Subject: Tailstock for our rotary axis

Hello,

We sell CNC routers with a rotary axis. Customers clamp long work in the chuck and find the free end whips. We need a bolt-down tailstock with a live centre, 3,000 a year.

The chuck's axis is 100 mm above the table, and the tailstock's must match within 0.05 mm. The table has T-slots for M8 bolts, running along the axis, two of them straddling it 70 to 80 mm apart depending on the model. The gantry passes over, so nothing may stand higher than 155 mm. Table length is precious: 270 mm at most, everything extended. The cutter works close to the tailstock, so the first 50 mm from the point's tip should stay within 40 mm across. People lift it on and off daily; please keep it under 3.2 kg.

The point must fit 60 degree centre holes (DIN 332). It should press on the work with at least 400 N for no more than 30 N of hand force, and carry 250 N sideways at up to 2,000 rpm. We need 25 mm of travel with the centre fitted, and the setting must stay put under vibration. Any control that turns must advance the point when turned clockwise, as on a lathe. Some users will lean on it with the full strength of one hand, and that must not damage it.

Customers own Morse taper 2 centres (DIN 228), plain and tanged, and want to use them too. Changing one should not need a hammer. Expect wood dust, aluminium chips and a little coolant mist.

We can pay 70 euros complete, centre included. We know you are a turning and milling shop with one grinder and one person to run it, and we can put 10,000 euros into tooling, no more.

Regards,
Purchasing, router accessories

**Design reasoning**

**What the loads come to**

The work pushes back with 400 N and sideways with 250 N. The case that sizes the steel is the strong hand. I take 5 N·m at the wheel. With an M10 x 1.5 screw and low friction (0.10 in the thread, 0.06 at the collar), each newton of thrust costs about 1.19 N·mm, so 5 N·m gives 4,200 N. The thrust path has to survive that figure.

**Pushing the point, holding it, and getting it out**

| Question | Option | Verdict |
|---|---|---|
| Advance | Lever | 400 N from 30 N over 25 mm needs 333 mm of hand travel: a 212 mm lever through 90 degrees. Upright on a 100 mm axis it passes 155 mm |
| | Screw and handwheel | Chosen; it also holds its own setting |
| Release | Cross slot and drift | Needs a hammer |
| | Screw's tip pushes the shank | Chosen; no extra piece |
| Body | Iron casting | About 800 cm³ solid is 5.8 kg; hollowing it needs cores |
| | Extruded aluminium | Chosen: 2.2 kg, one die |
| Thrust in the centre | Ball bearing alone | A 6001 has a static rating of about 2.4 kN; a 6202 about 3.8 kN, and its 35 mm ring plus walls fills the 40 mm limit |
| | Small ball bearing plus thrust bearing | Chosen; the 51100 is rated at about 14 kN static |

**The feed**

The screw turns but stays in place, and the nut moves the quill. Clockwise advance therefore needs a left-hand thread. The lead angle is 3 degrees, well below the friction angle, so thrust cannot wind it back.

With poor friction (0.20 in the thread, 0.15 at the collar) each newton costs 2.35 N·mm. On a 39 mm wheel radius, 400 N then needs 24 N at the rim.

The collar bears on a flanged, PTFE-lined bush in the rear cap. A second bush faces the wheel hub, and a thin nut behind the hub sets 0.05 mm of end play. The screw's weakest section in the thrust path is the 7.7 mm thread relief: 4,200 N over 46.6 mm² is 90 N/mm², or about 110 with torsion.

The bronze nut sits against a shoulder in the quill, which takes the thrust. Two spring pins hold it for the return. At full reach 13.5 mm of screw is still in the nut.

**Travel and the two stops**

The quill travels 41 mm, standing 8 to 49 mm out of the body. A dog-point screw in a groove stops it turning, and the groove's rear end stops the advance. Both are on the near side, opposite the lock: on the lock's own side the groove would run under the pad for more than the last 5 mm of travel, and the pad would press on its edges. The screw's collar stops the retreat.

At that rear stop the screw's tip is 61.5 mm from the socket mouth. A 64 mm plain shank is pushed 2.5 mm, which leaves 38.5 mm of travel with the centre seated. A tanged shank, 75 mm long, seats only from 13.5 mm ahead of that stop, which leaves 27.5 mm: the 25 asked for and 2.5 to spare, as a shank 0.05 mm thinner seats 1 mm deeper. A 35 mm stroke would leave it 21.5 mm. At a friction of 0.1 the taper lets go at (0.1 - 0.025)/(0.1 + 0.025) = 0.6 of its seating force.

At full reach 67 mm of quill is guided and the tip is 102 mm ahead of the body. With 0.03 mm of play the tip could move about 0.06 mm off axis, so each quill is ground to its own bore with 0.015 mm, which makes 0.03 mm at the tip. The lock presses a brass pad on the quill, 15 mm behind the body's front face, and takes this up for lighter cuts. At 2.5 N·m the M8 knob gives 2.5/(0.2 x 0.008) = 1,560 N. At full reach that resists 1,560 x 15/102 = 229 N at the tip, pushed away from the knob, so the full 250 N can still tip the quill through its play.

A ring of 2 mm rubber, its hole cut 0.5 mm under the quill, wipes the quill at the body's front face; without it, winding back would draw dust and chips into the bore. It lies in front of the face and so takes no guided length: with its 3 mm plate it fills 5 of the 8 mm that stay free at the rear stop. Threadlocker holds the plate's two M5 screws, as the rubber won't keep them tight.

**A live centre inside 40 mm**

The 6001 carries side load and a needle bearing steadies the tail 35 mm behind it. With 250 N at the tip the 6001 sees 250 x 64.5/35 = 461 N. At a rating of 5.1 kN that is about 11,000 hours at 2,000 rpm.

Thrust goes from the spindle's shoulder through the 6001's inner ring and a backing ring to the thrust bearing. The backing ring is ground to each stack, up to 0.03 mm over the measured gap, so the 6001's balls carry no thrust. The head is 33.5 mm across.

**Sitting on the table**

Six open slots, 8.5 mm wide and 20 mm deep, run across the foot. A bolt can sit anywhere from 34.25 mm off the centreline outwards, which covers the whole range of T-slot spacings. Thrust runs along the T-slots, so the bolts hold it by clamping alone: at a friction of 0.15, 400 N needs 2.7 kN of it, and the strong hand's 4,200 N needs 28 kN. The number of bolts and their torque have yet to be worked out for the buyer's slots.

**Pieces, materials, processes**

One grinder means only fits that need it are ground. The tooling money goes into an extrusion die and a handwheel die.

| Piece | Material | Process | What it asks |
|---|---|---|---|
| Body | 6063-T6 | Extrude, saw, mill, bore, anodise | One section; stock on sole and ends |
| Quill | C45 | Turn, mill, harden, grind to its own bore | Run-out behind the taper |
| Feed nut | CuAl10 | Turn, cross-drill, tap | Lead-in chamfers |
| Feed screw | C45 | Turn, mill flat, blacken | Thread reliefs |
| Rear cap | 6061-T6 | Turn, drill, anodise | Thread, register and bore in one chucking |
| Handwheel | A356 | Gravity die-cast, machine hub | 3 degree draft, parting on the rim's crown |
| Lock pad | Brass C360 | Turn | Fits the M8 core hole |
| Wiper plate | 6061-T6 | Turn, drill | Hole 1 mm clear of the quill all round |
| Centre housing | 42CrMo4 | Turn, induction-harden, grind | A centre hole at each end |
| Point spindle | 100Cr6 | Turn, harden, grind | Undercut at the shoulder |
| Front ring | 11SMnPb30 | Turn, mill | Spanner holes |
| Backing ring | C45 | Turn, grind faces | A land on the inner ring only |

Bought: three bearings, lip seal, rubber wiper, two flanged bushes, two ball oilers, spring pins, star knob, guide screw, two set screws (the centre's plug and its spare), hub screw, two wiper screws and thin nuts.

**Putting it together**

1. Press the needle bearing into the housing. Stack the ball bearing, backing ring and thrust bearing on the spindle, grease them and push the stack in. Add the front ring with its seal, then the plug at the rear.
2. Pin the nut in the quill. Press the oilers into the body and slide its own quill in from the front. Fit the guide screw and its nut. Slip the wiper over the quill and screw it down under its plate.
3. Screw in the feed screw from behind, then the cap with its bushes. Threadlocker holds the cap, because winding back drags it loose.
4. Fit the wheel, set the end play with the wheel nut, and tighten the hub screw on its flat.
5. Add the pad and knob, and seat the centre.

**Check against the brief**

| Target | Verdict |
|---|---|
| Axis 100 ± 0.05 mm | Not assured: nominal 100, but with the lock open, play alone can move the tip about 0.03 mm at full reach. That leaves 0.02 mm for the bore's height and the run-out of socket and centre together. Tolerances for these must be set within it before release, or the sole milled to suit each bore; to be measured on the first batch. Sideways, nothing locates the body in its open slots: it needs an adjustable key in a T-slot, which isn't in the model yet |
| M8, T-slots 70 to 80 mm apart | Met |
| Height 155 mm | Met: 139 at the wheel |
| Length 270 mm | Met: 53 + 49 + 121 + 32 = 255 |
| 40 mm across for the first 50 mm | Met: 33.5; the wiper's screw heads stay at least 53.5 mm behind the tip |
| 3.2 kg | Met: about 3.0, of which the body is 2.2 |
| 60 degree point | Met |
| 400 N from 30 N | Met: 24 N with poor friction |
| 250 N sideways, 2,000 rpm | Met on bearing life. At full reach the quill can still tip through its play, about 0.02 mm at the point. Running temperature to be tested |
| 25 mm travel | Met: 38.5 with the supplied centre, 41 - 13.5 = 27.5 with a tanged one |
| Holds its setting | Self-locking thread plus lock; vibration to be tested |
| Clockwise advances | Met |
| One hand's full strength | Thrust path met: 4,200 N against the 51100's 14 kN, and 110 N/mm² in the screw against a yield of about 300. To be tested: the hub screw's hold on its flat at 5 N·m, and the guide screw's dog and its aluminium thread when the quill is driven hard onto the forward stop, and the nut pins when it is wound hard onto the rear one |
| Own MT2 centres, no hammer | Met for solid ends. A shank with an open M10 hole can't be pushed out until it has a plug; a spare of the supplied centre's M10 plug is packed with every tailstock, to be set flush with the shank's end |
| Dust, chips, mist | Not shown yet: centre sealed, quill wiped at the body's front face. How well both keep dirt out, and how long the wiper lasts among aluminium chips, is to be tested |
| 70 euros | Not costed, which quotes must settle before release; the extruded body, catalogue bearings and few ground pieces serve it, while the wiper, its plate and the spare plug add to it |
| 10,000 euros tooling | Not costed; two simple dies, to be priced before either is ordered |
| 3,000 a year, one grinder | Not shown: grinding time for quill, housing, spindle and backing ring must be added up against one person's year. If it's too long, some of it must be bought in |

Weak spots:

- A tanged shank seats only with the quill 21.5 mm or more out, leaving 27.5 mm of travel.
- Freeing a taper seated at 4,200 N takes about 2,500 N through the two nut pins. That is about 185 N/mm² in the bronze, and more at the pins' chamfered ends. This stays open until checked against the bronze's yield; if it's too much, the pins must be thicker.
- Each backing ring is ground to suit and each quill to its own bore, which costs grinder time.
- The front table bolt on the lock side sits under the knob, with about 60 mm of height for a key.

The model that follows leaves out the adjustable key, which has yet to be designed, and the spare plug, which only has to be in the box by the first delivery.

design.py (build123d, millimetres) builds the pieces and their assembly, and ends with product, the parts list, where each made piece names the folder of its shop programs. Its other words: bodies: what moves as one, the first standing still; joins: how the copies of a body hold; joints: a tree, each at 0 in the pose drawn; after: joints that move first; holds_by: the pair that keeps a setting, or hand, or load; stops: copies that meet at the end of a range; couples: gears, screws, belts and cables; followers: pushed along until they touch; order: each copy with the way it comes from, and how far; show: about six seconds of the product at work; stands: false if it is held, hung or bolted down; mounted: what a wall, door or bench holds; comes_out: pulls right out; pushed: stays until it is moved on; carries: the load of its use; yearly: how many are made in a year; spec: the ratings, loads, sizes and flows of such a product; fills: oil, gas, sand, potting or vacuum in a vessel, not drawn.

FILE: design.py
"""Tailstock for a rotary axis: 100 mm centre height, screw-fed quill, MT2 live centre."""
from math import radians, tan

from build123d import *


# Fits
PLAY, END_PLAY, BEARING_GRIP, CUP_GRIP = 0.03, 0.05, 0.01, 0.015
QUILL_PLAY = 0.015  # each quill is ground to its own bore
ANODISE = 0.01  # the bore is anodised against wear, which closes it by so much
EDGE, BREAK = 0.5, 0.3
HSS_POINT, CARBIDE_POINT = 118, 140

# Body: one extruded section, slotted for M8 table bolts
BODY_L, CENTRE_H = 121, 100
BODY_H, HEAD_H, SLOPE_H, FOOT_T, CORNER_R = 131, 60, 3, 14, 0.8
HEAD_W, WEB_W, FOOT_W = 56, 44, 100
SLOTS, SLOT_PITCH, SLOT_W, SLOT_DEPTH = 3, 38.5, 8.5, 20
BORE_D = 25
CAP_THREAD, CAP_PITCH, CAP_TAP_DEPTH, CAP_CORE_DEPTH = 30, 1.5, 17, 19.5  # M30 x 1.5
REGISTER_D, REGISTER_DEPTH = 31, 3.5  # centres the cap on the bore
SIDE_THREAD, SIDE_PITCH, SIDE_CORE = 8, 1.25, 6.8  # M8 for lock and guide
LOCK_AT, GUIDE_AT = 15, 57.5  # from the front face
SIDE_HOLES = ((LOCK_AT, 1), (GUIDE_AT, -1))  # lock on the far side, guide on the near one: its groove must not meet the lock pad
OILER_D, OILER_L, OILER_BALL = 6, 6, 3  # DIN 3410 F, flush with the top
OILER_PITCH, OILER_DEPTH, OILWAY_D = 70, 7, 3  # the front one oils the quill, the rear one the screw

# Morse taper 2, DIN 228, with M10 in the shank's end
MT2_D, MT2_TAPER, MT2_IN, MT2_OUT = 17.78, 0.05, 64, 5
SEATED = 0.02  # a thrust of 1.2 kN wedges the shank so far past first contact; 0.7 kN frees it
M10, M10_PITCH, M10_CORE, M10_RELIEF_D, M10_RELIEF_W, M10_LEAD = 10, 1.5, 8.5, 7.7, 3, 1

# Quill and feed nut
QUILL_D, QUILL_OUT = BORE_D - ANODISE - QUILL_PLAY, 13
QUILL_L, STROKE, EJECT = 116, 41, 2.5  # the last of the retreat pushes a plain shank out
RUNOUT_D, SOCKET_DEPTH, PASSAGE_D = 14.5, 78, 11  # clears a tanged shank, 75 long and 13.5 across the tang
GROOVE_W, GROOVE_DEPTH, GROOVE_OVERRUN = 5.6, 2.5, 1
NUT_D, NUT_L = 16, 20  # the nut slips in against a shoulder; two pins hold it, and punch through to free it
PIN_D, PIN_BORE, PIN_L = 3, 1.8, 6  # ISO 8752
PIN_AT, PIN_SUNK, PIN_MOUTH = 5, 0.75, 3.8  # from the rear face, and under the sliding face

# Quill wiper: a rubber ring under a plate on the body's front face, held by two screws like the hub's
WIPER_D, WIPER_T, WIPER_PLATE_T, WIPER_PLATE_BORE = 48, 2, 3, 27  # the rubber's hole is cut 0.5 under the quill, and drawn as fitted
WIPER_CIRCLE, WIPER_HOLE, WIPER_PITCH, WIPER_TAP_DEPTH, WIPER_CORE_DEPTH = 38, 5.5, 0.8, 9, 11.5

# Rear cap and its two flanged bushes
CAP_D, CAP_T = 38.5, 8.5
SPANNER_D, SPANNER_DEPTH = 5, 2
SPIGOT_L, REGISTER_L, CAP_RELIEF_D, CAP_RELIEF_W, CAP_LEAD = 12.5, 3, 27.7, 2.5, 1
RECESS_D, RECESS_DEPTH = 19, 6.5
BUSH_ID, BUSH_D, BUSH_L, FLANGE_D, FLANGE_T, BUSH_LEAD = 10, 12, 7, 18, 1, 1  # ISO 3547, with the seat's chamfer

# Feed screw, M10 x 1.5 left-hand; its collar stands out of the cap and stops the quill's retreat
JOURNAL_D, COLLAR_D, COLLAR_T, FLAT_R, FLAT_L = BUSH_ID - PLAY, 18, 6, 4.2, 8
END_PITCH, END_THREAD_L, END_RELIEF_D, END_RELIEF_W = 1, 7.5, 8.4, 2  # M10 x 1 for the wheel nut
END_OUT, WHEEL_NUT_AF, WHEEL_NUT_H = 6, 16, 5  # ISO 4035; it sets the end play and takes the retreat's pull

# Handwheel
WHEEL_D, RIM_W, RIM_T, RIM_AT, RIM_R, DRAFT = 78, 12, 7.5, 16.5, 2.5, 3
HUB_D, HUB_L, HUB_EDGE, BAND_D, BAND_L = 28.5, 16.5, 3, 24.5, 3.5
SPOKES, SPOKE_W, SPOKE_TIP_T, SPOKE_R = 3, 9.5, 3.5, 1.5
HUB_THREAD, HUB_CORE, HUB_SCREW_L, HUB_SCREW_AT, WHEEL_TURN = 5, 4.2, 12, 7, 28  # ISO 4762 M5, tightened to 2.5 N m

# Live centre
CENTRE_D, CENTRE_L, NOSE_D, NOSE_L, BACK_D, BACK_L = 33.5, 28.5, 31.5, 9, 29, 4.5
NECK_D, NECK_W = 17.4, 1
POINT_D, POINT_OUT, POINT_ANGLE, TIP_D = 16, 19.5, 60, 0.6  # for DIN 332 centre holes
UNDERCUT_R, UNDERCUT_DEPTH = 0.6, 0.2  # grinding relief at the spindle's shoulder
BALL_ID, BALL_D, BALL_W, BALL_RACES = 12, 28, 8, (17.1, 17.7)  # bearing 6001
# The backing ring leads the thrust from the 6001's inner ring onto the 51100's ball track.
# It is ground to suit, up to 0.03 over, so that the 6001's balls carry none of it.
BACKING_D, BACKING_BORE, BACKING_T, LAND_D, LAND_H = 20, 12.1, 2, 16.5, 0.5
THRUST_ID, THRUST_D, THRUST_W, WASHER_T, WASHER_ID = 10, 24, 9, 2.75, 11  # bearing 51100
NEEDLE_ID, NEEDLE_D, NEEDLE_W, NEEDLE_AT = 6, 10, 8, 41  # bearing HK0608
CHAMBER_D, THROAT_D, TAIL_D, TAIL_CONE, TAIL_SPARE = 24.5, 10.5, 9.5, 2, 1
GRIND_CENTRE_D, CENTRE_ANGLE = 11.5, 60  # the shank is ground between a centre hole at each end
RING_THREAD, RING_PITCH, RING_L, RING_RELIEF_D, RING_RELIEF_W = 29, 0.75, 6, 29.2, 1.5  # it clamps the 6001's outer ring
RING_NOSE_D, RING_BORE, RING_WALL = 27.8, 16.4, 2.5
RING_HOLE_D, RING_HOLE_DEPTH, RING_HOLE_CIRCLE = 2.5, 1.5, 22  # for a pin spanner
SEAL_D, SEAL_W, SEAL_WALL, LIP_D = 22, 3, 0.8, 15.7
PLUG_L, PLUG_TAP_DEPTH = 12, 16  # ISO 4026 M10, flush with the shank's end

# Lock and guide
PAD_D, PAD_L = 6.6, 3.5
KNOB_D, KNOB_H, KNOB_HUB_D, KNOB_HUB_H, KNOB_LOBES, STUD_L = 32, 21, 14, 10, 7, 16  # DIN 6336
GUIDE_L, DOG_D, DOG_L, DOG_GAP = 25, 5.5, 4, 0.3  # ISO 4028
GUIDE_NUT_AF, GUIDE_NUT_H = 13, 4  # ISO 4035
UNLOCK = -180  # half a turn frees the quill

# Places along the axis
FRONT, REAR = -BODY_L / 2, BODY_L / 2
QUILL_X = FRONT - QUILL_OUT
WIPER_X = FRONT - WIPER_T - WIPER_PLATE_T
CENTRE_X = QUILL_X + SEATED - MT2_OUT - CENTRE_L
HOUSING_L = CENTRE_L + MT2_OUT + MT2_IN
COLLAR_X = REAR - SPIGOT_L + RECESS_DEPTH - FLANGE_T
WHEEL_X = REAR + CAP_T + FLANGE_T + END_PLAY
RETRACT = COLLAR_X - COLLAR_T - QUILL_X - QUILL_L
ADVANCE = STROKE - RETRACT
SCREW_TIP = QUILL_X + MT2_IN + RETRACT - EJECT - COLLAR_X
SCREW_END, FLAT_AT = WHEEL_X + HUB_L + END_OUT - COLLAR_X, WHEEL_X + HUB_SCREW_AT - COLLAR_X
JOURNAL_END = SCREW_END - END_THREAD_L - END_RELIEF_W
CAP_THREAD_AT = -REGISTER_L - CAP_RELIEF_W
GROOVE_FROM = QUILL_OUT + GUIDE_AT - RETRACT - GROOVE_OVERRUN
GROOVE_TO = QUILL_OUT + GUIDE_AT + ADVANCE - (GROOVE_W - DOG_D) / 2
TAPER_END = (MT2_D - RUNOUT_D) / MT2_TAPER
SEAT_END = RING_L + BALL_W
THRUST_AT = SEAT_END + BACKING_T
STEP_AT = THRUST_AT - BREAK
FLOOR_AT = THRUST_AT + THRUST_W
TAIL_AT, TAIL_END = NEEDLE_AT - TAIL_SPARE, NEEDLE_AT + NEEDLE_W + TAIL_SPARE
THROAT_END = NEEDLE_AT - EDGE
CONE_END = (POINT_D - TIP_D) / 2 / tan(radians(POINT_ANGLE / 2)) - POINT_OUT
DISH = [(HUB_D / 2 - 1, HUB_L - HUB_EDGE), (WHEEL_D / 2 - RIM_T, RIM_AT)]  # the spokes' backs, from hub to rim
UP = (Align.CENTER, Align.CENTER, Align.MIN)


def morse_r(depth):
    """Radius of the taper so far in from the gauge line."""
    return (MT2_D - MT2_TAPER * depth) / 2


def point_length(d, angle):
    """Length of a drill's point."""
    return d / 2 / tan(radians(angle / 2))


def body_outline():
    """Corners (y, z) of the extruded section."""
    chin = BODY_H - HEAD_H
    half = [(FOOT_W / 2, 0), (FOOT_W / 2, FOOT_T), (WEB_W / 2, FOOT_T),
            (WEB_W / 2, chin - SLOPE_H), (HEAD_W / 2, chin), (HEAD_W / 2, BODY_H)]
    return half + [(-y, z) for y, z in reversed(half)]


def make_body():
    with BuildPart() as body:
        with BuildSketch(Plane.YZ) as section:
            Polygon(*body_outline(), align=None)
            fillet(section.vertices().filter_by(lambda v: v.Y > 0), CORNER_R)
        extrude(amount=BODY_L / 2, both=True)
        with BuildSketch():
            with GridLocations(SLOT_PITCH, FOOT_W, SLOTS, 2):
                SlotOverall(2 * SLOT_DEPTH, SLOT_W, rotation=90)
        extrude(amount=FOOT_T, mode=Mode.SUBTRACT)
        with Locations(Plane((REAR, 0, CENTRE_H), z_dir=(1, 0, 0))):
            Hole(BORE_D / 2, BODY_L)
            CounterBoreHole((CAP_THREAD - CAP_PITCH) / 2, CAP_THREAD / 2, CAP_TAP_DEPTH, CAP_CORE_DEPTH)
            CounterSinkHole(REGISTER_D / 2, REGISTER_D / 2 + EDGE, REGISTER_DEPTH, 90)
        with Locations(*[Plane((FRONT + at, side * HEAD_W / 2, CENTRE_H), z_dir=(0, side, 0)) for at, side in SIDE_HOLES]):
            Hole(SIDE_THREAD / 2, HEAD_W / 2)
        with Locations(*[Plane((FRONT, 0, CENTRE_H + side * WIPER_CIRCLE / 2), z_dir=(-1, 0, 0)) for side in (1, -1)]):
            CounterBoreHole(HUB_CORE / 2, HUB_THREAD / 2, WIPER_TAP_DEPTH, WIPER_CORE_DEPTH)
        with Locations((0, 0, BODY_H)), GridLocations(OILER_PITCH, 0, 2, 1):
            Hole(OILER_D / 2, OILER_DEPTH)
            with Locations((0, 0, -OILER_DEPTH)):
                CounterSinkHole(OILWAY_D / 2, OILER_D / 2, BODY_H - OILER_DEPTH - CENTRE_H, HSS_POINT)
    return body.part


def make_quill():
    r, seat = QUILL_D / 2, QUILL_L - NUT_L
    with BuildPart() as quill:
        with BuildSketch(Plane.XZ):
            Polygon((morse_r(BREAK), BREAK), (morse_r(0) + BREAK, 0), (r - EDGE, 0), (r, EDGE), (r, QUILL_L - EDGE), (r - EDGE, QUILL_L),
                    (NUT_D / 2 + EDGE, QUILL_L), (NUT_D / 2, QUILL_L - EDGE), (NUT_D / 2, seat), (PASSAGE_D / 2, seat),
                    (PASSAGE_D / 2, SOCKET_DEPTH + point_length(RUNOUT_D - PASSAGE_D, CARBIDE_POINT)),
                    (RUNOUT_D / 2, SOCKET_DEPTH), (RUNOUT_D / 2, TAPER_END), align=None)
        revolve()
        with BuildSketch(Plane.XZ.offset(r)):
            with Locations((0, (GROOVE_FROM + GROOVE_TO) / 2)):
                SlotCenterToCenter(GROOVE_TO - GROOVE_FROM, GROOVE_W, rotation=90)
        extrude(amount=-GROOVE_DEPTH, mode=Mode.SUBTRACT)
        with Locations(*[Plane((side * r, 0, QUILL_L - PIN_AT), z_dir=(side, 0, 0)) for side in (1, -1)]):
            CounterSinkHole(PIN_D / 2, PIN_MOUTH / 2, r, 90)
    return quill.part


def make_feed_nut():
    with BuildPart() as nut:
        Cylinder((NUT_D - PLAY) / 2, NUT_L, align=UP)
        chamfer(nut.edges().filter_by(GeomType.CIRCLE), EDGE)
        Hole(M10 / 2)
        with Locations(Plane.YZ.shift_origin((0, 0, NUT_L - PIN_AT))):
            Hole(PIN_D / 2)
    return nut.part


def make_feed_screw():
    relief = -COLLAR_T - M10_RELIEF_W
    with BuildPart() as screw:
        with BuildSketch(Plane.XZ):
            Polygon((0, SCREW_TIP), (M10 / 2 - M10_LEAD, SCREW_TIP), (M10 / 2, SCREW_TIP + M10_LEAD), (M10 / 2, relief),
                    (M10_RELIEF_D / 2, relief), (M10_RELIEF_D / 2, -COLLAR_T), (COLLAR_D / 2, -COLLAR_T),
                    (COLLAR_D / 2, 0), (JOURNAL_D / 2, 0), (JOURNAL_D / 2, SCREW_END - END_PITCH),
                    (JOURNAL_D / 2 - END_PITCH, SCREW_END), (0, SCREW_END), align=None)
        revolve()
        with BuildSketch(Plane.XY.offset(JOURNAL_END)):
            Circle(COLLAR_D / 2)
            Circle(END_RELIEF_D / 2, mode=Mode.SUBTRACT)
        extrude(amount=END_RELIEF_W, mode=Mode.SUBTRACT)
        with BuildSketch(Plane.XZ.offset(FLAT_R)):
            with Locations((0, FLAT_AT)):
                Rectangle(JOURNAL_D, FLAT_L)
        extrude(amount=JOURNAL_D, mode=Mode.SUBTRACT)
    return screw.part


def make_rear_cap():
    r, t, register, floor = CAP_D / 2, CAP_THREAD / 2, (REGISTER_D - PLAY) / 2, RECESS_DEPTH - SPIGOT_L
    with BuildPart() as cap:
        with BuildSketch(Plane.XZ):
            Polygon((RECESS_D / 2, -SPIGOT_L), (t - CAP_LEAD, -SPIGOT_L), (t, CAP_LEAD - SPIGOT_L), (t, CAP_THREAD_AT),
                    (CAP_RELIEF_D / 2, CAP_THREAD_AT), (CAP_RELIEF_D / 2, -REGISTER_L), (register - BREAK, -REGISTER_L),
                    (register, BREAK - REGISTER_L), (register, 0), (r, 0), (r, CAP_T - EDGE),
                    (r - EDGE, CAP_T), (BUSH_D / 2 + BUSH_LEAD, CAP_T), (BUSH_D / 2, CAP_T - BUSH_LEAD),
                    (BUSH_D / 2, floor + BUSH_LEAD), (BUSH_D / 2 + BUSH_LEAD, floor), (RECESS_D / 2, floor), align=None)
        revolve()
        with BuildSketch(Plane.XY.offset(CAP_T / 2)):  # hole for a hook spanner
            Polygon((0, -r), (SPANNER_D / 2, -r), (SPANNER_D / 2, SPANNER_DEPTH - r),
                    (0, SPANNER_DEPTH + point_length(SPANNER_D, HSS_POINT) - r), align=None)
        revolve(axis=Axis((0, 0, CAP_T / 2), (0, 1, 0)), mode=Mode.SUBTRACT)
    return cap.part


def make_wheel_blank():
    hub, inner, lean = HUB_D / 2, WHEEL_D / 2 - RIM_T, tan(radians(DRAFT))
    with BuildPart() as windows:  # drafted openings between the spokes
        with BuildSketch(Plane.XZ):
            Polygon((hub - RIM_AT * lean, 0), (inner + EDGE + RIM_AT * lean, 0), (inner + EDGE, RIM_AT), (hub, RIM_AT), align=None)
        revolve()
        with BuildSketch(*[Plane.XZ.rotated((0, 0, 360 / SPOKES * k)) for k in range(SPOKES)]):
            Polygon((-SPOKE_W / 2, RIM_AT), (RIM_AT * lean - SPOKE_W / 2, 0), (SPOKE_W / 2 - RIM_AT * lean, 0),
                    (SPOKE_W / 2, RIM_AT), align=None)
        extrude(amount=-WHEEL_D / 2, mode=Mode.SUBTRACT)
        fillet(windows.edges().filter_by(lambda e: e.bounding_box().size.Z > 1), SPOKE_R)
    with BuildPart() as wheel:
        with BuildSketch(Plane.XZ):  # hub with its turned band, and dished web
            Polygon((0, 0), (BAND_D / 2, 0), (BAND_D / 2, BAND_L), (hub, BAND_L), (inner + 1, RIM_AT - SPOKE_TIP_T),
                    (inner + 1, RIM_AT), *reversed(DISH), (DISH[0][0] - HUB_EDGE, HUB_L), (0, HUB_L), align=None)
        revolve()
        add(windows.part, mode=Mode.SUBTRACT)
        with BuildSketch(Plane.XZ) as rim:
            with Locations((WHEEL_D / 2 - RIM_W / 2, RIM_AT)):
                Circle(RIM_W / 2)
            Polygon((0, RIM_AT - RIM_W), (inner + lean * RIM_W, RIM_AT - RIM_W), (inner, RIM_AT),
                    (inner + lean * RIM_W, RIM_AT + RIM_W), (0, RIM_AT + RIM_W), align=None, mode=Mode.SUBTRACT)
            fillet(rim.vertices().group_by(Axis.X)[1], RIM_R)
        revolve()
    return wheel.part


def make_handwheel():
    with BuildPart() as wheel:
        add(make_wheel_blank())
        Hole(BUSH_ID / 2)
        with BuildSketch(Plane.XZ):
            with Locations((0, HUB_SCREW_AT)):
                Circle(HUB_THREAD / 2)
        extrude(amount=HUB_D / 2, mode=Mode.SUBTRACT)
    return wheel.part


def make_centre_housing():
    neck, relief, cup = CENTRE_L + NECK_W, RING_L - RING_RELIEF_W, NEEDLE_D - CUP_GRIP
    with BuildPart() as housing:
        with BuildSketch(Plane.XZ):  # head and Morse shank
            Polygon((0, 0), (NOSE_D / 2 - BREAK, 0), (NOSE_D / 2, BREAK), (CENTRE_D / 2, NOSE_L), (CENTRE_D / 2, CENTRE_L - BACK_L),
                    (BACK_D / 2, CENTRE_L), (NECK_D / 2, CENTRE_L), (NECK_D / 2, neck), (morse_r(NECK_W - MT2_OUT), neck),
                    (morse_r(MT2_IN - EDGE), HOUSING_L - EDGE), (morse_r(MT2_IN) - EDGE, HOUSING_L), (0, HOUSING_L), align=None)
        revolve()
        for d, start, end in ((RING_THREAD, 0, relief), (RING_RELIEF_D, relief, RING_L), (BALL_D, RING_L, SEAT_END),
                              (CHAMBER_D, SEAT_END, FLOOR_AT), (THROAT_D, FLOOR_AT, THROAT_END),
                              (cup, THROAT_END, NEEDLE_AT + NEEDLE_W), (M10_CORE, 0, HOUSING_L),
                              (M10, HOUSING_L - PLUG_TAP_DEPTH, HOUSING_L)):
            with Locations((0, 0, start)):
                Cylinder(d / 2, end - start, align=UP, mode=Mode.SUBTRACT)
        with Locations((0, 0, RING_L)):  # lead-in of the ball bearing's seat
            Cone((RING_THREAD - RING_PITCH) / 2, BALL_D / 2, EDGE, align=UP, mode=Mode.SUBTRACT)
        for d, at, way in ((THROAT_D, THROAT_END, 0), (GRIND_CENTRE_D, FLOOR_AT, 0), (GRIND_CENTRE_D, HOUSING_L, 180)):
            with Locations(Pos(0, 0, at) * Rot(way, 0, 0)):  # lead-in of the needle bearing's seat, and centre holes
                Cone(d / 2, 0, point_length(d, CENTRE_ANGLE), align=UP, mode=Mode.SUBTRACT)
    return housing.part


def make_point_spindle():
    seat, washer = (BALL_ID + BEARING_GRIP) / 2, (THRUST_ID + BEARING_GRIP) / 2
    with BuildPart() as spindle:
        with BuildSketch(Plane.XZ):
            Polygon((0, -POINT_OUT), (TIP_D / 2, -POINT_OUT), (POINT_D / 2, CONE_END), (POINT_D / 2, RING_L), (seat, RING_L),
                    (seat, STEP_AT - BREAK), (seat - BREAK, STEP_AT), (washer, STEP_AT), (washer, FLOOR_AT - EDGE),
                    (TAIL_D / 2, FLOOR_AT), (TAIL_D / 2, TAIL_AT - TAIL_CONE), (NEEDLE_ID / 2, TAIL_AT),
                    (NEEDLE_ID / 2, TAIL_END - EDGE), (NEEDLE_ID / 2 - EDGE, TAIL_END), (0, TAIL_END), align=None)
        revolve()
        with BuildSketch(Plane.XZ):
            with Locations((seat - UNDERCUT_DEPTH, RING_L)):
                SlotOverall(POINT_D / 2, 2 * UNDERCUT_R, align=Align.MIN)
        revolve(mode=Mode.SUBTRACT)
    return spindle.part


def make_backing_ring():
    with BuildPart() as ring:
        Cylinder(LAND_D / 2, LAND_H, align=UP)
        with Locations((0, 0, LAND_H)):
            Cylinder(BACKING_D / 2, BACKING_T - LAND_H, align=UP)
        Hole(BACKING_BORE / 2)
    return ring.part


def make_front_ring():
    r, nose = RING_THREAD / 2, RING_L - RING_RELIEF_W
    with BuildPart() as ring:
        with BuildSketch(Plane.XZ):
            Polygon((RING_BORE / 2, 0), (r, 0), (r, nose - (RING_THREAD - RING_NOSE_D) / 2), (RING_NOSE_D / 2, nose),
                    (RING_NOSE_D / 2, RING_L), (SEAL_D / 2, RING_L), (SEAL_D / 2, RING_WALL), (RING_BORE / 2, RING_WALL), align=None)
        revolve()
        with PolarLocations(RING_HOLE_CIRCLE / 2, 2):
            Cylinder(RING_HOLE_D / 2, RING_HOLE_DEPTH, align=UP, mode=Mode.SUBTRACT)
    return ring.part


def make_lock_pad():
    with BuildPart() as pad:
        Cylinder(PAD_D / 2, PAD_L, align=UP)
        chamfer(pad.edges().filter_by(GeomType.CIRCLE).sort_by(Axis.Z)[0], EDGE)
    return pad.part


def make_wiper_plate(bore=WIPER_PLATE_BORE, thickness=WIPER_PLATE_T):
    """The plate, or the rubber wiper of the same outline under it."""
    with BuildPart() as plate:
        Cylinder(WIPER_D / 2, thickness, align=UP)
        Hole(bore / 2)
        with PolarLocations(WIPER_CIRCLE / 2, 2):
            Hole(WIPER_HOLE / 2)
    return plate.part


# Bought parts

def make_sleeve(bore, outside, width):
    with BuildPart() as sleeve:
        Cylinder(outside / 2, width, align=UP)
        Hole(bore / 2)
    return sleeve.part


def make_shaft_washer():
    with BuildPart() as washer:
        Cylinder(THRUST_D / 2, WASHER_T, align=UP)
        Hole(THRUST_ID / 2)
        with BuildSketch(Plane.XY.offset(WASHER_T)):
            Circle(THRUST_D / 2 - 1)
            Circle(WASHER_ID / 2 + 1, mode=Mode.SUBTRACT)
        extrude(amount=THRUST_W - 2 * WASHER_T)
    return washer.part


def make_thrust_bush():
    with BuildPart() as bush:
        Cylinder(FLANGE_D / 2, FLANGE_T, align=UP)
        Cylinder(BUSH_D / 2, BUSH_L, align=UP)
        Hole(BUSH_ID / 2)
    return bush.part


def make_rear_plug():
    key = 5  # ISO 4026 M10
    with BuildPart() as plug:
        with Locations((0, 0, -PLUG_L)):
            Cylinder(M10 / 2, PLUG_L, align=UP)
        with BuildSketch():
            RegularPolygon(key / 2, 6, major_radius=False)
        extrude(amount=-key, mode=Mode.SUBTRACT)
    return plug.part


def make_oiler():
    with BuildPart() as oiler:
        with Locations((0, 0, -OILER_L)):
            Cylinder(OILER_D / 2, OILER_L, align=UP)
        Hole(OILER_BALL / 2 - BREAK, OILER_BALL / 2)
        with Locations((0, 0, -OILER_BALL / 2)):
            Sphere(OILER_BALL / 2)
    return oiler.part


def make_lip_seal():
    r, heel = SEAL_D / 2, RING_BORE / 2 + SEAL_WALL
    with BuildPart() as seal:
        with BuildSketch(Plane.XZ):
            Polygon((RING_BORE / 2, 0), (r, 0), (r, SEAL_W), (r - SEAL_WALL, SEAL_W), (r - SEAL_WALL, SEAL_WALL),
                    (heel, SEAL_WALL), (LIP_D / 2 + SEAL_WALL, SEAL_W), (LIP_D / 2, SEAL_W - EDGE), align=None)
        revolve()
    return seal.part


def make_hub_screw():
    head_d, head_h, key = 8.5, 5, 4  # ISO 4762 M5
    with BuildPart() as screw:
        Cylinder(head_d / 2, head_h, align=UP)
        chamfer(screw.edges().sort_by(Axis.Z)[-1], EDGE)
        with Locations((0, 0, -HUB_SCREW_L)):
            Cylinder(HUB_THREAD / 2, HUB_SCREW_L, align=UP)
        with BuildSketch(Plane.XY.offset(head_h)):
            RegularPolygon(key / 2, 6, major_radius=False)
        extrude(amount=-head_h / 2, mode=Mode.SUBTRACT)
    return screw.part


def make_guide_screw():
    key = 4  # ISO 4028 M8
    with BuildPart() as screw:
        Cylinder(DOG_D / 2, DOG_L, align=UP)
        with Locations((0, 0, DOG_L)):
            Cylinder(SIDE_THREAD / 2, GUIDE_L - DOG_L, align=UP)
        with BuildSketch(Plane.XY.offset(GUIDE_L)):
            RegularPolygon(key / 2, 6, major_radius=False)
        extrude(amount=-key, mode=Mode.SUBTRACT)
    return screw.part


def make_thin_nut(d, across_flats, height):
    with BuildPart() as nut:
        with BuildSketch():
            RegularPolygon(across_flats / 2, 6, major_radius=False)
            Circle(d / 2, mode=Mode.SUBTRACT)
        extrude(amount=height)
    return nut.part


def make_lock_knob():
    with BuildPart() as knob:
        with BuildSketch(Plane.XY.offset(STUD_L + KNOB_HUB_H)) as star:
            Circle(KNOB_D / 2)
            with PolarLocations(KNOB_D / 2 + 2, KNOB_LOBES):
                Circle(KNOB_D / 6, mode=Mode.SUBTRACT)
            fillet(star.vertices(), 2)
        extrude(amount=KNOB_H - KNOB_HUB_H)
        fillet(knob.edges().group_by(Axis.Z)[-1], 1.5)
        with Locations((0, 0, STUD_L)):
            Cylinder(KNOB_HUB_D / 2, KNOB_HUB_H, align=UP)
        Cylinder(SIDE_THREAD / 2, STUD_L, align=UP)
    return knob.part


def on_axis(x, turn=0):
    """Lays a piece's z along the quill's axis, toward the handwheel."""
    return Pos(x, 0, CENTRE_H) * Rot(turn, 0, 0) * Rot(0, 90, 0)


def on_far_side(x, y):
    """Lays a piece's z across the quill's axis, out through the far side."""
    return Pos(x, y, CENTRE_H) * Rot(-90, 0, 0)


def on_near_side(x, y):
    """Lays a piece's z across the quill's axis, out through the near side."""
    return Pos(x, -y, CENTRE_H) * Rot(90, 0, 0)


if __name__ == "__main__":
    bush, oiler, wiper_screw = make_thrust_bush(), make_oiler(), make_hub_screw()
    pin = Rot(0, 90, 0) * Pos(0, 0, QUILL_D / 2 - PIN_SUNK - PIN_L) * make_sleeve(PIN_BORE, PIN_D, PIN_L)
    assembly = Compound(children=[
        Location() * make_body(),  # Body-1
        Pos(-OILER_PITCH / 2, 0, BODY_H) * oiler,  # Oiler-1
        Pos(OILER_PITCH / 2, 0, BODY_H) * oiler,  # Oiler-2
        on_axis(QUILL_X) * make_quill(),  # Quill-1
        on_axis(QUILL_X + QUILL_L - NUT_L) * make_feed_nut(),  # Feed nut-1
        on_axis(QUILL_X + QUILL_L - PIN_AT, 180) * pin,  # Nut pin-1
        on_axis(QUILL_X + QUILL_L - PIN_AT) * pin,  # Nut pin-2
        on_axis(COLLAR_X, WHEEL_TURN) * make_feed_screw(),  # Feed screw-1
        on_axis(REAR) * make_rear_cap(),  # Rear cap-1
        on_axis(COLLAR_X) * bush,  # Thrust bush-1
        on_axis(WHEEL_X - END_PLAY) * Rot(180, 0, 0) * bush,  # Thrust bush-2
        on_axis(WHEEL_X, WHEEL_TURN) * make_handwheel(),  # Handwheel-1
        on_axis(WHEEL_X + HUB_SCREW_AT, WHEEL_TURN) * Rot(90, 0, 0) * Pos(0, 0, FLAT_R + HUB_SCREW_L) * make_hub_screw(),  # Hub screw-1
        on_axis(WHEEL_X + HUB_L) * make_thin_nut(M10, WHEEL_NUT_AF, WHEEL_NUT_H),  # Wheel nut-1
        on_near_side(FRONT + GUIDE_AT, QUILL_D / 2 - GROOVE_DEPTH + DOG_GAP) * make_guide_screw(),  # Guide screw-1
        on_near_side(FRONT + GUIDE_AT, HEAD_W / 2) * make_thin_nut(SIDE_THREAD, GUIDE_NUT_AF, GUIDE_NUT_H),  # Guide nut-1
        on_far_side(FRONT + LOCK_AT, QUILL_D / 2) * make_lock_pad(),  # Lock pad-1
        on_far_side(FRONT + LOCK_AT, QUILL_D / 2 + PAD_L) * make_lock_knob(),  # Lock knob-1
        on_axis(FRONT - WIPER_T) * make_wiper_plate(QUILL_D, WIPER_T),  # Wiper-1
        on_axis(WIPER_X) * make_wiper_plate(),  # Wiper plate-1
        on_axis(WIPER_X) * Pos(-WIPER_CIRCLE / 2, 0, 0) * Rot(180, 0, 0) * wiper_screw,  # Wiper screw-1
        on_axis(WIPER_X) * Pos(WIPER_CIRCLE / 2, 0, 0) * Rot(180, 0, 0) * wiper_screw,  # Wiper screw-2
        on_axis(CENTRE_X) * make_centre_housing(),  # Centre housing-1
        on_axis(CENTRE_X) * make_point_spindle(),  # Point spindle-1
        on_axis(CENTRE_X) * make_front_ring(),  # Front ring-1
        on_axis(CENTRE_X + RING_WALL) * make_lip_seal(),  # Lip seal-1
        on_axis(CENTRE_X + RING_L) * make_sleeve(BALL_ID, BALL_RACES[0], BALL_W),  # Ball bearing inner ring-1
        on_axis(CENTRE_X + RING_L) * make_sleeve(BALL_RACES[1], BALL_D, BALL_W),  # Ball bearing outer ring-1
        on_axis(CENTRE_X + SEAT_END) * make_backing_ring(),  # Backing ring-1
        on_axis(CENTRE_X + THRUST_AT) * make_shaft_washer(),  # Thrust bearing shaft washer-1
        on_axis(CENTRE_X + FLOOR_AT - WASHER_T) * make_sleeve(WASHER_ID, THRUST_D, WASHER_T),  # Thrust bearing housing washer-1
        on_axis(CENTRE_X + NEEDLE_AT) * make_sleeve(NEEDLE_ID + PLAY, NEEDLE_D, NEEDLE_W),  # Needle bearing-1
        on_axis(CENTRE_X + HOUSING_L) * make_rear_plug(),  # Rear plug-1
    ])


def thread(male, d, pitch, start, end):
    return {"male": male, "d": d, "pitch": pitch, "from": [0, 0, start], "to": [0, 0, end]}


AXIS, FORWARD, BACKWARD, FAR, NEAR = [0, 0, CENTRE_H], [-1, 0, 0], [1, 0, 0], [0, 1, 0], [0, -1, 0]
ABOVE, BELOW = [0, 0, 1], [0, 0, -1]
FEED = M10_PITCH / 360
BALL_BEARING = ["Ball bearing inner ring-1", "Ball bearing outer ring-1"]
THRUST_BEARING = ["Thrust bearing shaft washer-1", "Thrust bearing housing washer-1"]

product = {
    "name": "Tailstock with MT2 live centre",
    "yearly": 3000,
    "pieces": {
        "Body": {"folder": "body", "material": "aluminium 6063-T6", "finish": "aluminium",
                 "threads": [{"male": False, "d": CAP_THREAD, "pitch": CAP_PITCH,
                              "from": [REAR - REGISTER_DEPTH, 0, CENTRE_H], "to": [REAR - CAP_TAP_DEPTH, 0, CENTRE_H]},
                             *({"male": False, "d": SIDE_THREAD, "pitch": SIDE_PITCH,
                                "from": [FRONT + at, side * HEAD_W / 2, CENTRE_H], "to": [FRONT + at, side * BORE_D / 2, CENTRE_H]}
                               for at, side in SIDE_HOLES),
                             *({"male": False, "d": HUB_THREAD, "pitch": WIPER_PITCH,
                                "from": [FRONT, 0, CENTRE_H + up], "to": [FRONT + WIPER_TAP_DEPTH, 0, CENTRE_H + up]}
                               for up in (WIPER_CIRCLE / 2, -WIPER_CIRCLE / 2))]},
        "Quill": {"folder": "quill", "material": "steel C45", "finish": "steel"},
        # Nut and feed screw are cut left-handed; their listed threads have no hand
        "Feed nut": {"folder": "feed_nut", "material": "bronze CuAl10", "finish": "bronze",
                     "threads": [thread(False, M10, M10_PITCH, 0, NUT_L)]},
        "Feed screw": {"folder": "feed_screw", "material": "steel C45", "finish": "blackened steel",
                       "threads": [thread(True, M10, M10_PITCH, SCREW_TIP, -COLLAR_T - M10_RELIEF_W),
                                   thread(True, M10, END_PITCH, SCREW_END - END_THREAD_L, SCREW_END)]},
        "Rear cap": {"folder": "rear_cap", "material": "aluminium 6061-T6", "finish": "aluminium",
                     "threads": [thread(True, CAP_THREAD, CAP_PITCH, -SPIGOT_L, CAP_THREAD_AT)]},
        "Handwheel": {"folder": "handwheel", "material": "aluminium A356", "finish": "aluminium"},
        "Lock pad": {"folder": "lock_pad", "material": "brass C360", "finish": "brass"},
        "Wiper plate": {"folder": "wiper_plate", "material": "aluminium 6061-T6", "finish": "aluminium"},
        "Centre housing": {"folder": "centre_housing", "material": "alloy steel 42CrMo4", "finish": "steel",
                           "threads": [thread(False, RING_THREAD, RING_PITCH, 0, RING_L - RING_RELIEF_W),
                                       thread(False, M10, M10_PITCH, HOUSING_L - PLUG_TAP_DEPTH, HOUSING_L)]},
        "Point spindle": {"folder": "point_spindle", "material": "bearing steel 100Cr6", "finish": "steel"},
        "Front ring": {"folder": "front_ring", "material": "free-cutting steel 11SMnPb30", "finish": "steel",
                       "threads": [thread(True, RING_THREAD, RING_PITCH, 0, RING_L - RING_RELIEF_W)]},
        "Backing ring": {"folder": "backing_ring", "material": "steel C45", "finish": "steel"},
        "Rear plug": {"bought": "ISO4026 M10x12", "finish": "blackened steel"},
        "Wheel nut": {"bought": "ISO4035 M10x1", "finish": "blackened steel"},
        "Oiler": {"bought": "press-in ball oiler DIN 3410 F, 6 x 6", "material": "brass", "finish": "brass"},
        "Hub screw": {"bought": "ISO4762 M5x12", "finish": "blackened steel"},
        "Wiper screw": {"bought": "ISO4762 M5x12", "finish": "blackened steel"},
        "Guide screw": {"bought": "dog point set screw ISO 4028 M8 x 25, 45H", "material": "steel", "finish": "blackened steel",
                        "threads": [thread(True, SIDE_THREAD, SIDE_PITCH, DOG_L, GUIDE_L)]},
        "Guide nut": {"bought": "ISO4035 M8", "finish": "blackened steel"},
        "Lock knob": {"bought": "star knob DIN 6336, 32, with steel stud M8 x 16", "finish": "black plastic", "grams": 20,
                      "threads": [thread(True, SIDE_THREAD, SIDE_PITCH, 0, STUD_L)]},
        "Nut pin": {"bought": "spring pin ISO 8752 3 x 6", "material": "spring steel", "finish": "blackened steel"},
        "Thrust bush": {"bought": "flanged bush ISO 3547 10 x 12 x 7, PTFE-lined", "material": "bronze", "finish": "bronze"},
        "Ball bearing inner ring": {"bought": "BEARING 6001"},
        "Ball bearing outer ring": {"bought": "BEARING 6001"},
        "Thrust bearing shaft washer": {"bought": "thrust ball bearing 51100, 10 x 24 x 9", "material": "bearing steel", "finish": "steel"},
        "Thrust bearing housing washer": {"bought": "thrust ball bearing 51100, 10 x 24 x 9", "material": "bearing steel", "finish": "steel"},
        "Needle bearing": {"bought": "needle bearing HK0608, 6 x 10 x 8", "material": "bearing steel", "finish": "steel"},
        "Lip seal": {"bought": "shaft seal G 16 x 22 x 3", "material": "rubber NBR", "finish": "black rubber"},
        "Wiper": {"bought": "ring cut from 2 mm NBR sheet, 24.5 x 48, with two 5.5 mm holes", "material": "rubber NBR", "finish": "black rubber"},
    },
    "bodies": {
        "frame": ["Body-1"],
        "wheel": ["Feed screw-1", "Handwheel-1", "Hub screw-1", "Wheel nut-1"],
        "quill": ["Quill-1", "Feed nut-1", "Nut pin-1", "Nut pin-2"],
        "centre": ["Centre housing-1", "Front ring-1", "Lip seal-1", "Rear plug-1", "Needle bearing-1",
                   BALL_BEARING[1], THRUST_BEARING[1]],
        "point": ["Point spindle-1", "Backing ring-1", BALL_BEARING[0], THRUST_BEARING[0]],
        "knob": ["Lock knob-1"],
    },
    "joins": [
        # Pins, oilers, bushes and seal are sold oversize and drawn at their fitted size
        *([pin, holder, "press"] for pin in ("Nut pin-1", "Nut pin-2") for holder in ("Quill-1", "Feed nut-1")),
        ["Oiler-1", "Body-1", "press"], ["Oiler-2", "Body-1", "press"],
        ["Thrust bush-1", "Rear cap-1", "press"], ["Thrust bush-2", "Rear cap-1", "press"],
        ["Needle bearing-1", "Centre housing-1", "press"], ["Lip seal-1", "Front ring-1", "press"],
        [BALL_BEARING[0], "Point spindle-1", "press"], [THRUST_BEARING[0], "Point spindle-1", "press"],
        ["Front ring-1", "Centre housing-1", "glue"], ["Rear plug-1", "Centre housing-1", "glue"],
        ["Hub screw-1", "Handwheel-1", "glue"], ["Wheel nut-1", "Feed screw-1", "glue"], ["Rear cap-1", "Body-1", "glue"],
        ["Wiper screw-1", "Body-1", "glue"], ["Wiper screw-2", "Body-1", "glue"],
    ],
    "joints": [
        {"name": "lock", "type": "screw", "on": "frame", "moves": "knob", "at": [FRONT + LOCK_AT, 0, CENTRE_H],
         "axis": [0, -1, 0], "pitch": SIDE_PITCH, "range": [-360 * STUD_L / SIDE_PITCH, 0], "comes_out": True},
        {"name": "feed", "type": "hinge", "on": "frame", "moves": "wheel", "at": [REAR, 0, CENTRE_H], "axis": FORWARD,
         "range": [-RETRACT / FEED, ADVANCE / FEED], "after": {"lock": UNLOCK}},
        {"name": "quill", "type": "slide", "on": "frame", "moves": "quill", "at": AXIS, "axis": FORWARD,
         "range": [-RETRACT, ADVANCE], "after": {"lock": UNLOCK}, "holds_by": ["Lock pad-1", "Quill-1"]},
        # The taper holds by wedging, and once freed can turn as well as slide
        {"name": "eject", "type": "slide", "on": "quill", "moves": "centre", "at": [QUILL_X, 0, CENTRE_H], "axis": FORWARD,
         "range": [0, SOCKET_DEPTH], "comes_out": True, "holds_by": ["Centre housing-1", "Quill-1"]},
        {"name": "spin", "type": "hinge", "on": "centre", "moves": "point", "at": [CENTRE_X + SEAT_END, 0, CENTRE_H], "axis": FORWARD},
    ],
    "couples": [{"follows": "quill", "drive": "feed", "ratio": FEED, "left": True, "between": ["Feed nut-1", "Feed screw-1"]}],
    "followers": [{"joint": "eject", "between": ["Rear plug-1", "Feed screw-1"], "pushed": True}],
    "stops": [
        {"joint": "quill", "at": -RETRACT, "between": ["Quill-1", "Feed screw-1"]},
        {"joint": "quill", "at": ADVANCE, "between": ["Quill-1", "Guide screw-1"]},
        {"joint": "lock", "at": 0, "between": ["Lock knob-1", "Lock pad-1"]},
    ],
    "order": [
        {"group": "spindle", "steps": [
            {"put": ["Point spindle-1"]},
            {"put": BALL_BEARING, "from": BACKWARD, "travel": 50},
            {"put": ["Backing ring-1"], "from": BACKWARD, "travel": 40},
            {"put": THRUST_BEARING, "from": BACKWARD, "travel": 40}]},
        {"group": "ring", "steps": [
            {"put": ["Front ring-1"]},
            {"put": ["Lip seal-1"], "from": BACKWARD, "travel": 10}]},
        {"group": "live centre", "steps": [
            {"put": ["Centre housing-1"]},
            {"put": ["Needle bearing-1"], "from": FORWARD, "travel": 55},
            {"put": ["@spindle"], "from": FORWARD, "travel": 55},
            {"put": ["@ring"], "from": FORWARD, "travel": 30},
            {"put": ["Rear plug-1"], "from": BACKWARD, "travel": 15}]},
        {"group": "quill", "steps": [
            {"put": ["Quill-1"]},
            {"put": ["Feed nut-1"], "from": BACKWARD, "travel": 25},
            {"put": ["Nut pin-1"], "from": ABOVE, "travel": 10},
            {"put": ["Nut pin-2"], "from": BELOW, "travel": 10}]},
        {"group": "cap", "steps": [
            {"put": ["Rear cap-1"]},
            {"put": ["Thrust bush-1"], "from": FORWARD, "travel": 15},
            {"put": ["Thrust bush-2"], "from": BACKWARD, "travel": 10}]},
        {"put": ["Body-1"]},
        {"put": ["Oiler-1", "Oiler-2"], "from": ABOVE, "travel": 10},
        {"put": ["@quill"], "from": FORWARD, "travel": 106},
        {"put": ["Guide screw-1"], "from": NEAR, "travel": 20},
        {"put": ["Guide nut-1"], "from": NEAR, "travel": 10},
        {"put": ["Wiper-1"], "from": FORWARD, "travel": 15},
        {"put": ["Wiper plate-1"], "from": FORWARD, "travel": 15},
        {"put": ["Wiper screw-1", "Wiper screw-2"], "from": FORWARD, "travel": 15},
        {"put": ["Feed screw-1"], "from": BACKWARD, "travel": 71},
        {"put": ["@cap"], "from": BACKWARD, "travel": 50},
        {"put": ["Handwheel-1"], "from": BACKWARD, "travel": 25},
        {"put": ["Wheel nut-1"], "from": BACKWARD, "travel": 10},
        # The hub screw goes in through a window between the spokes
        {"put": ["Hub screw-1"], "path": [(Rot(WHEEL_TURN, 0, 0) * Pos(0, FLAT_R - HUB_D / 2, 0)).position, [30, 0, 0]]},
        {"put": ["Lock pad-1"], "from": FAR, "travel": 20},
        {"put": ["Lock knob-1"], "from": FAR, "travel": 15},
        {"put": ["@live centre"], "from": FORWARD, "travel": 70},
    ],
    "show": [
        {"move": {"lock": UNLOCK}, "seconds": 0.7},
        {"move": {"feed": 20 / FEED}, "seconds": 3.5},
        {"move": {"lock": 0}, "seconds": 0.7},
        {"move": {"spin": 1080}, "seconds": 1.5, "steady": True},
    ],
    "stands": False,
    "mounted": ["Body-1"],
    "carries": [{"on": ["Point spindle-1"], "newtons": 300}],
    "fills": [{"in": "Centre housing-1", "of": "lithium grease", "litres": 0.001}],
    "spec": {
        "mates": [["Quill-1", "MT2 socket", [QUILL_X, 0, CENTRE_H], FORWARD],
                  ["Centre housing-1", "MT2 shank", [QUILL_X + SEATED, 0, CENTRE_H], FORWARD]],
        "work": [{"drive": "feed", "by": "hand", "out": "quill", "travel": STROKE, "newtons": 500}],
        "loads": [{"on": "Point spindle-1", "newtons": 500, "way": BACKWARD}, {"joint": "feed", "newton_metres": 5}],
        "size": [219, None, 139],
        "grams": 3000,
    },
}
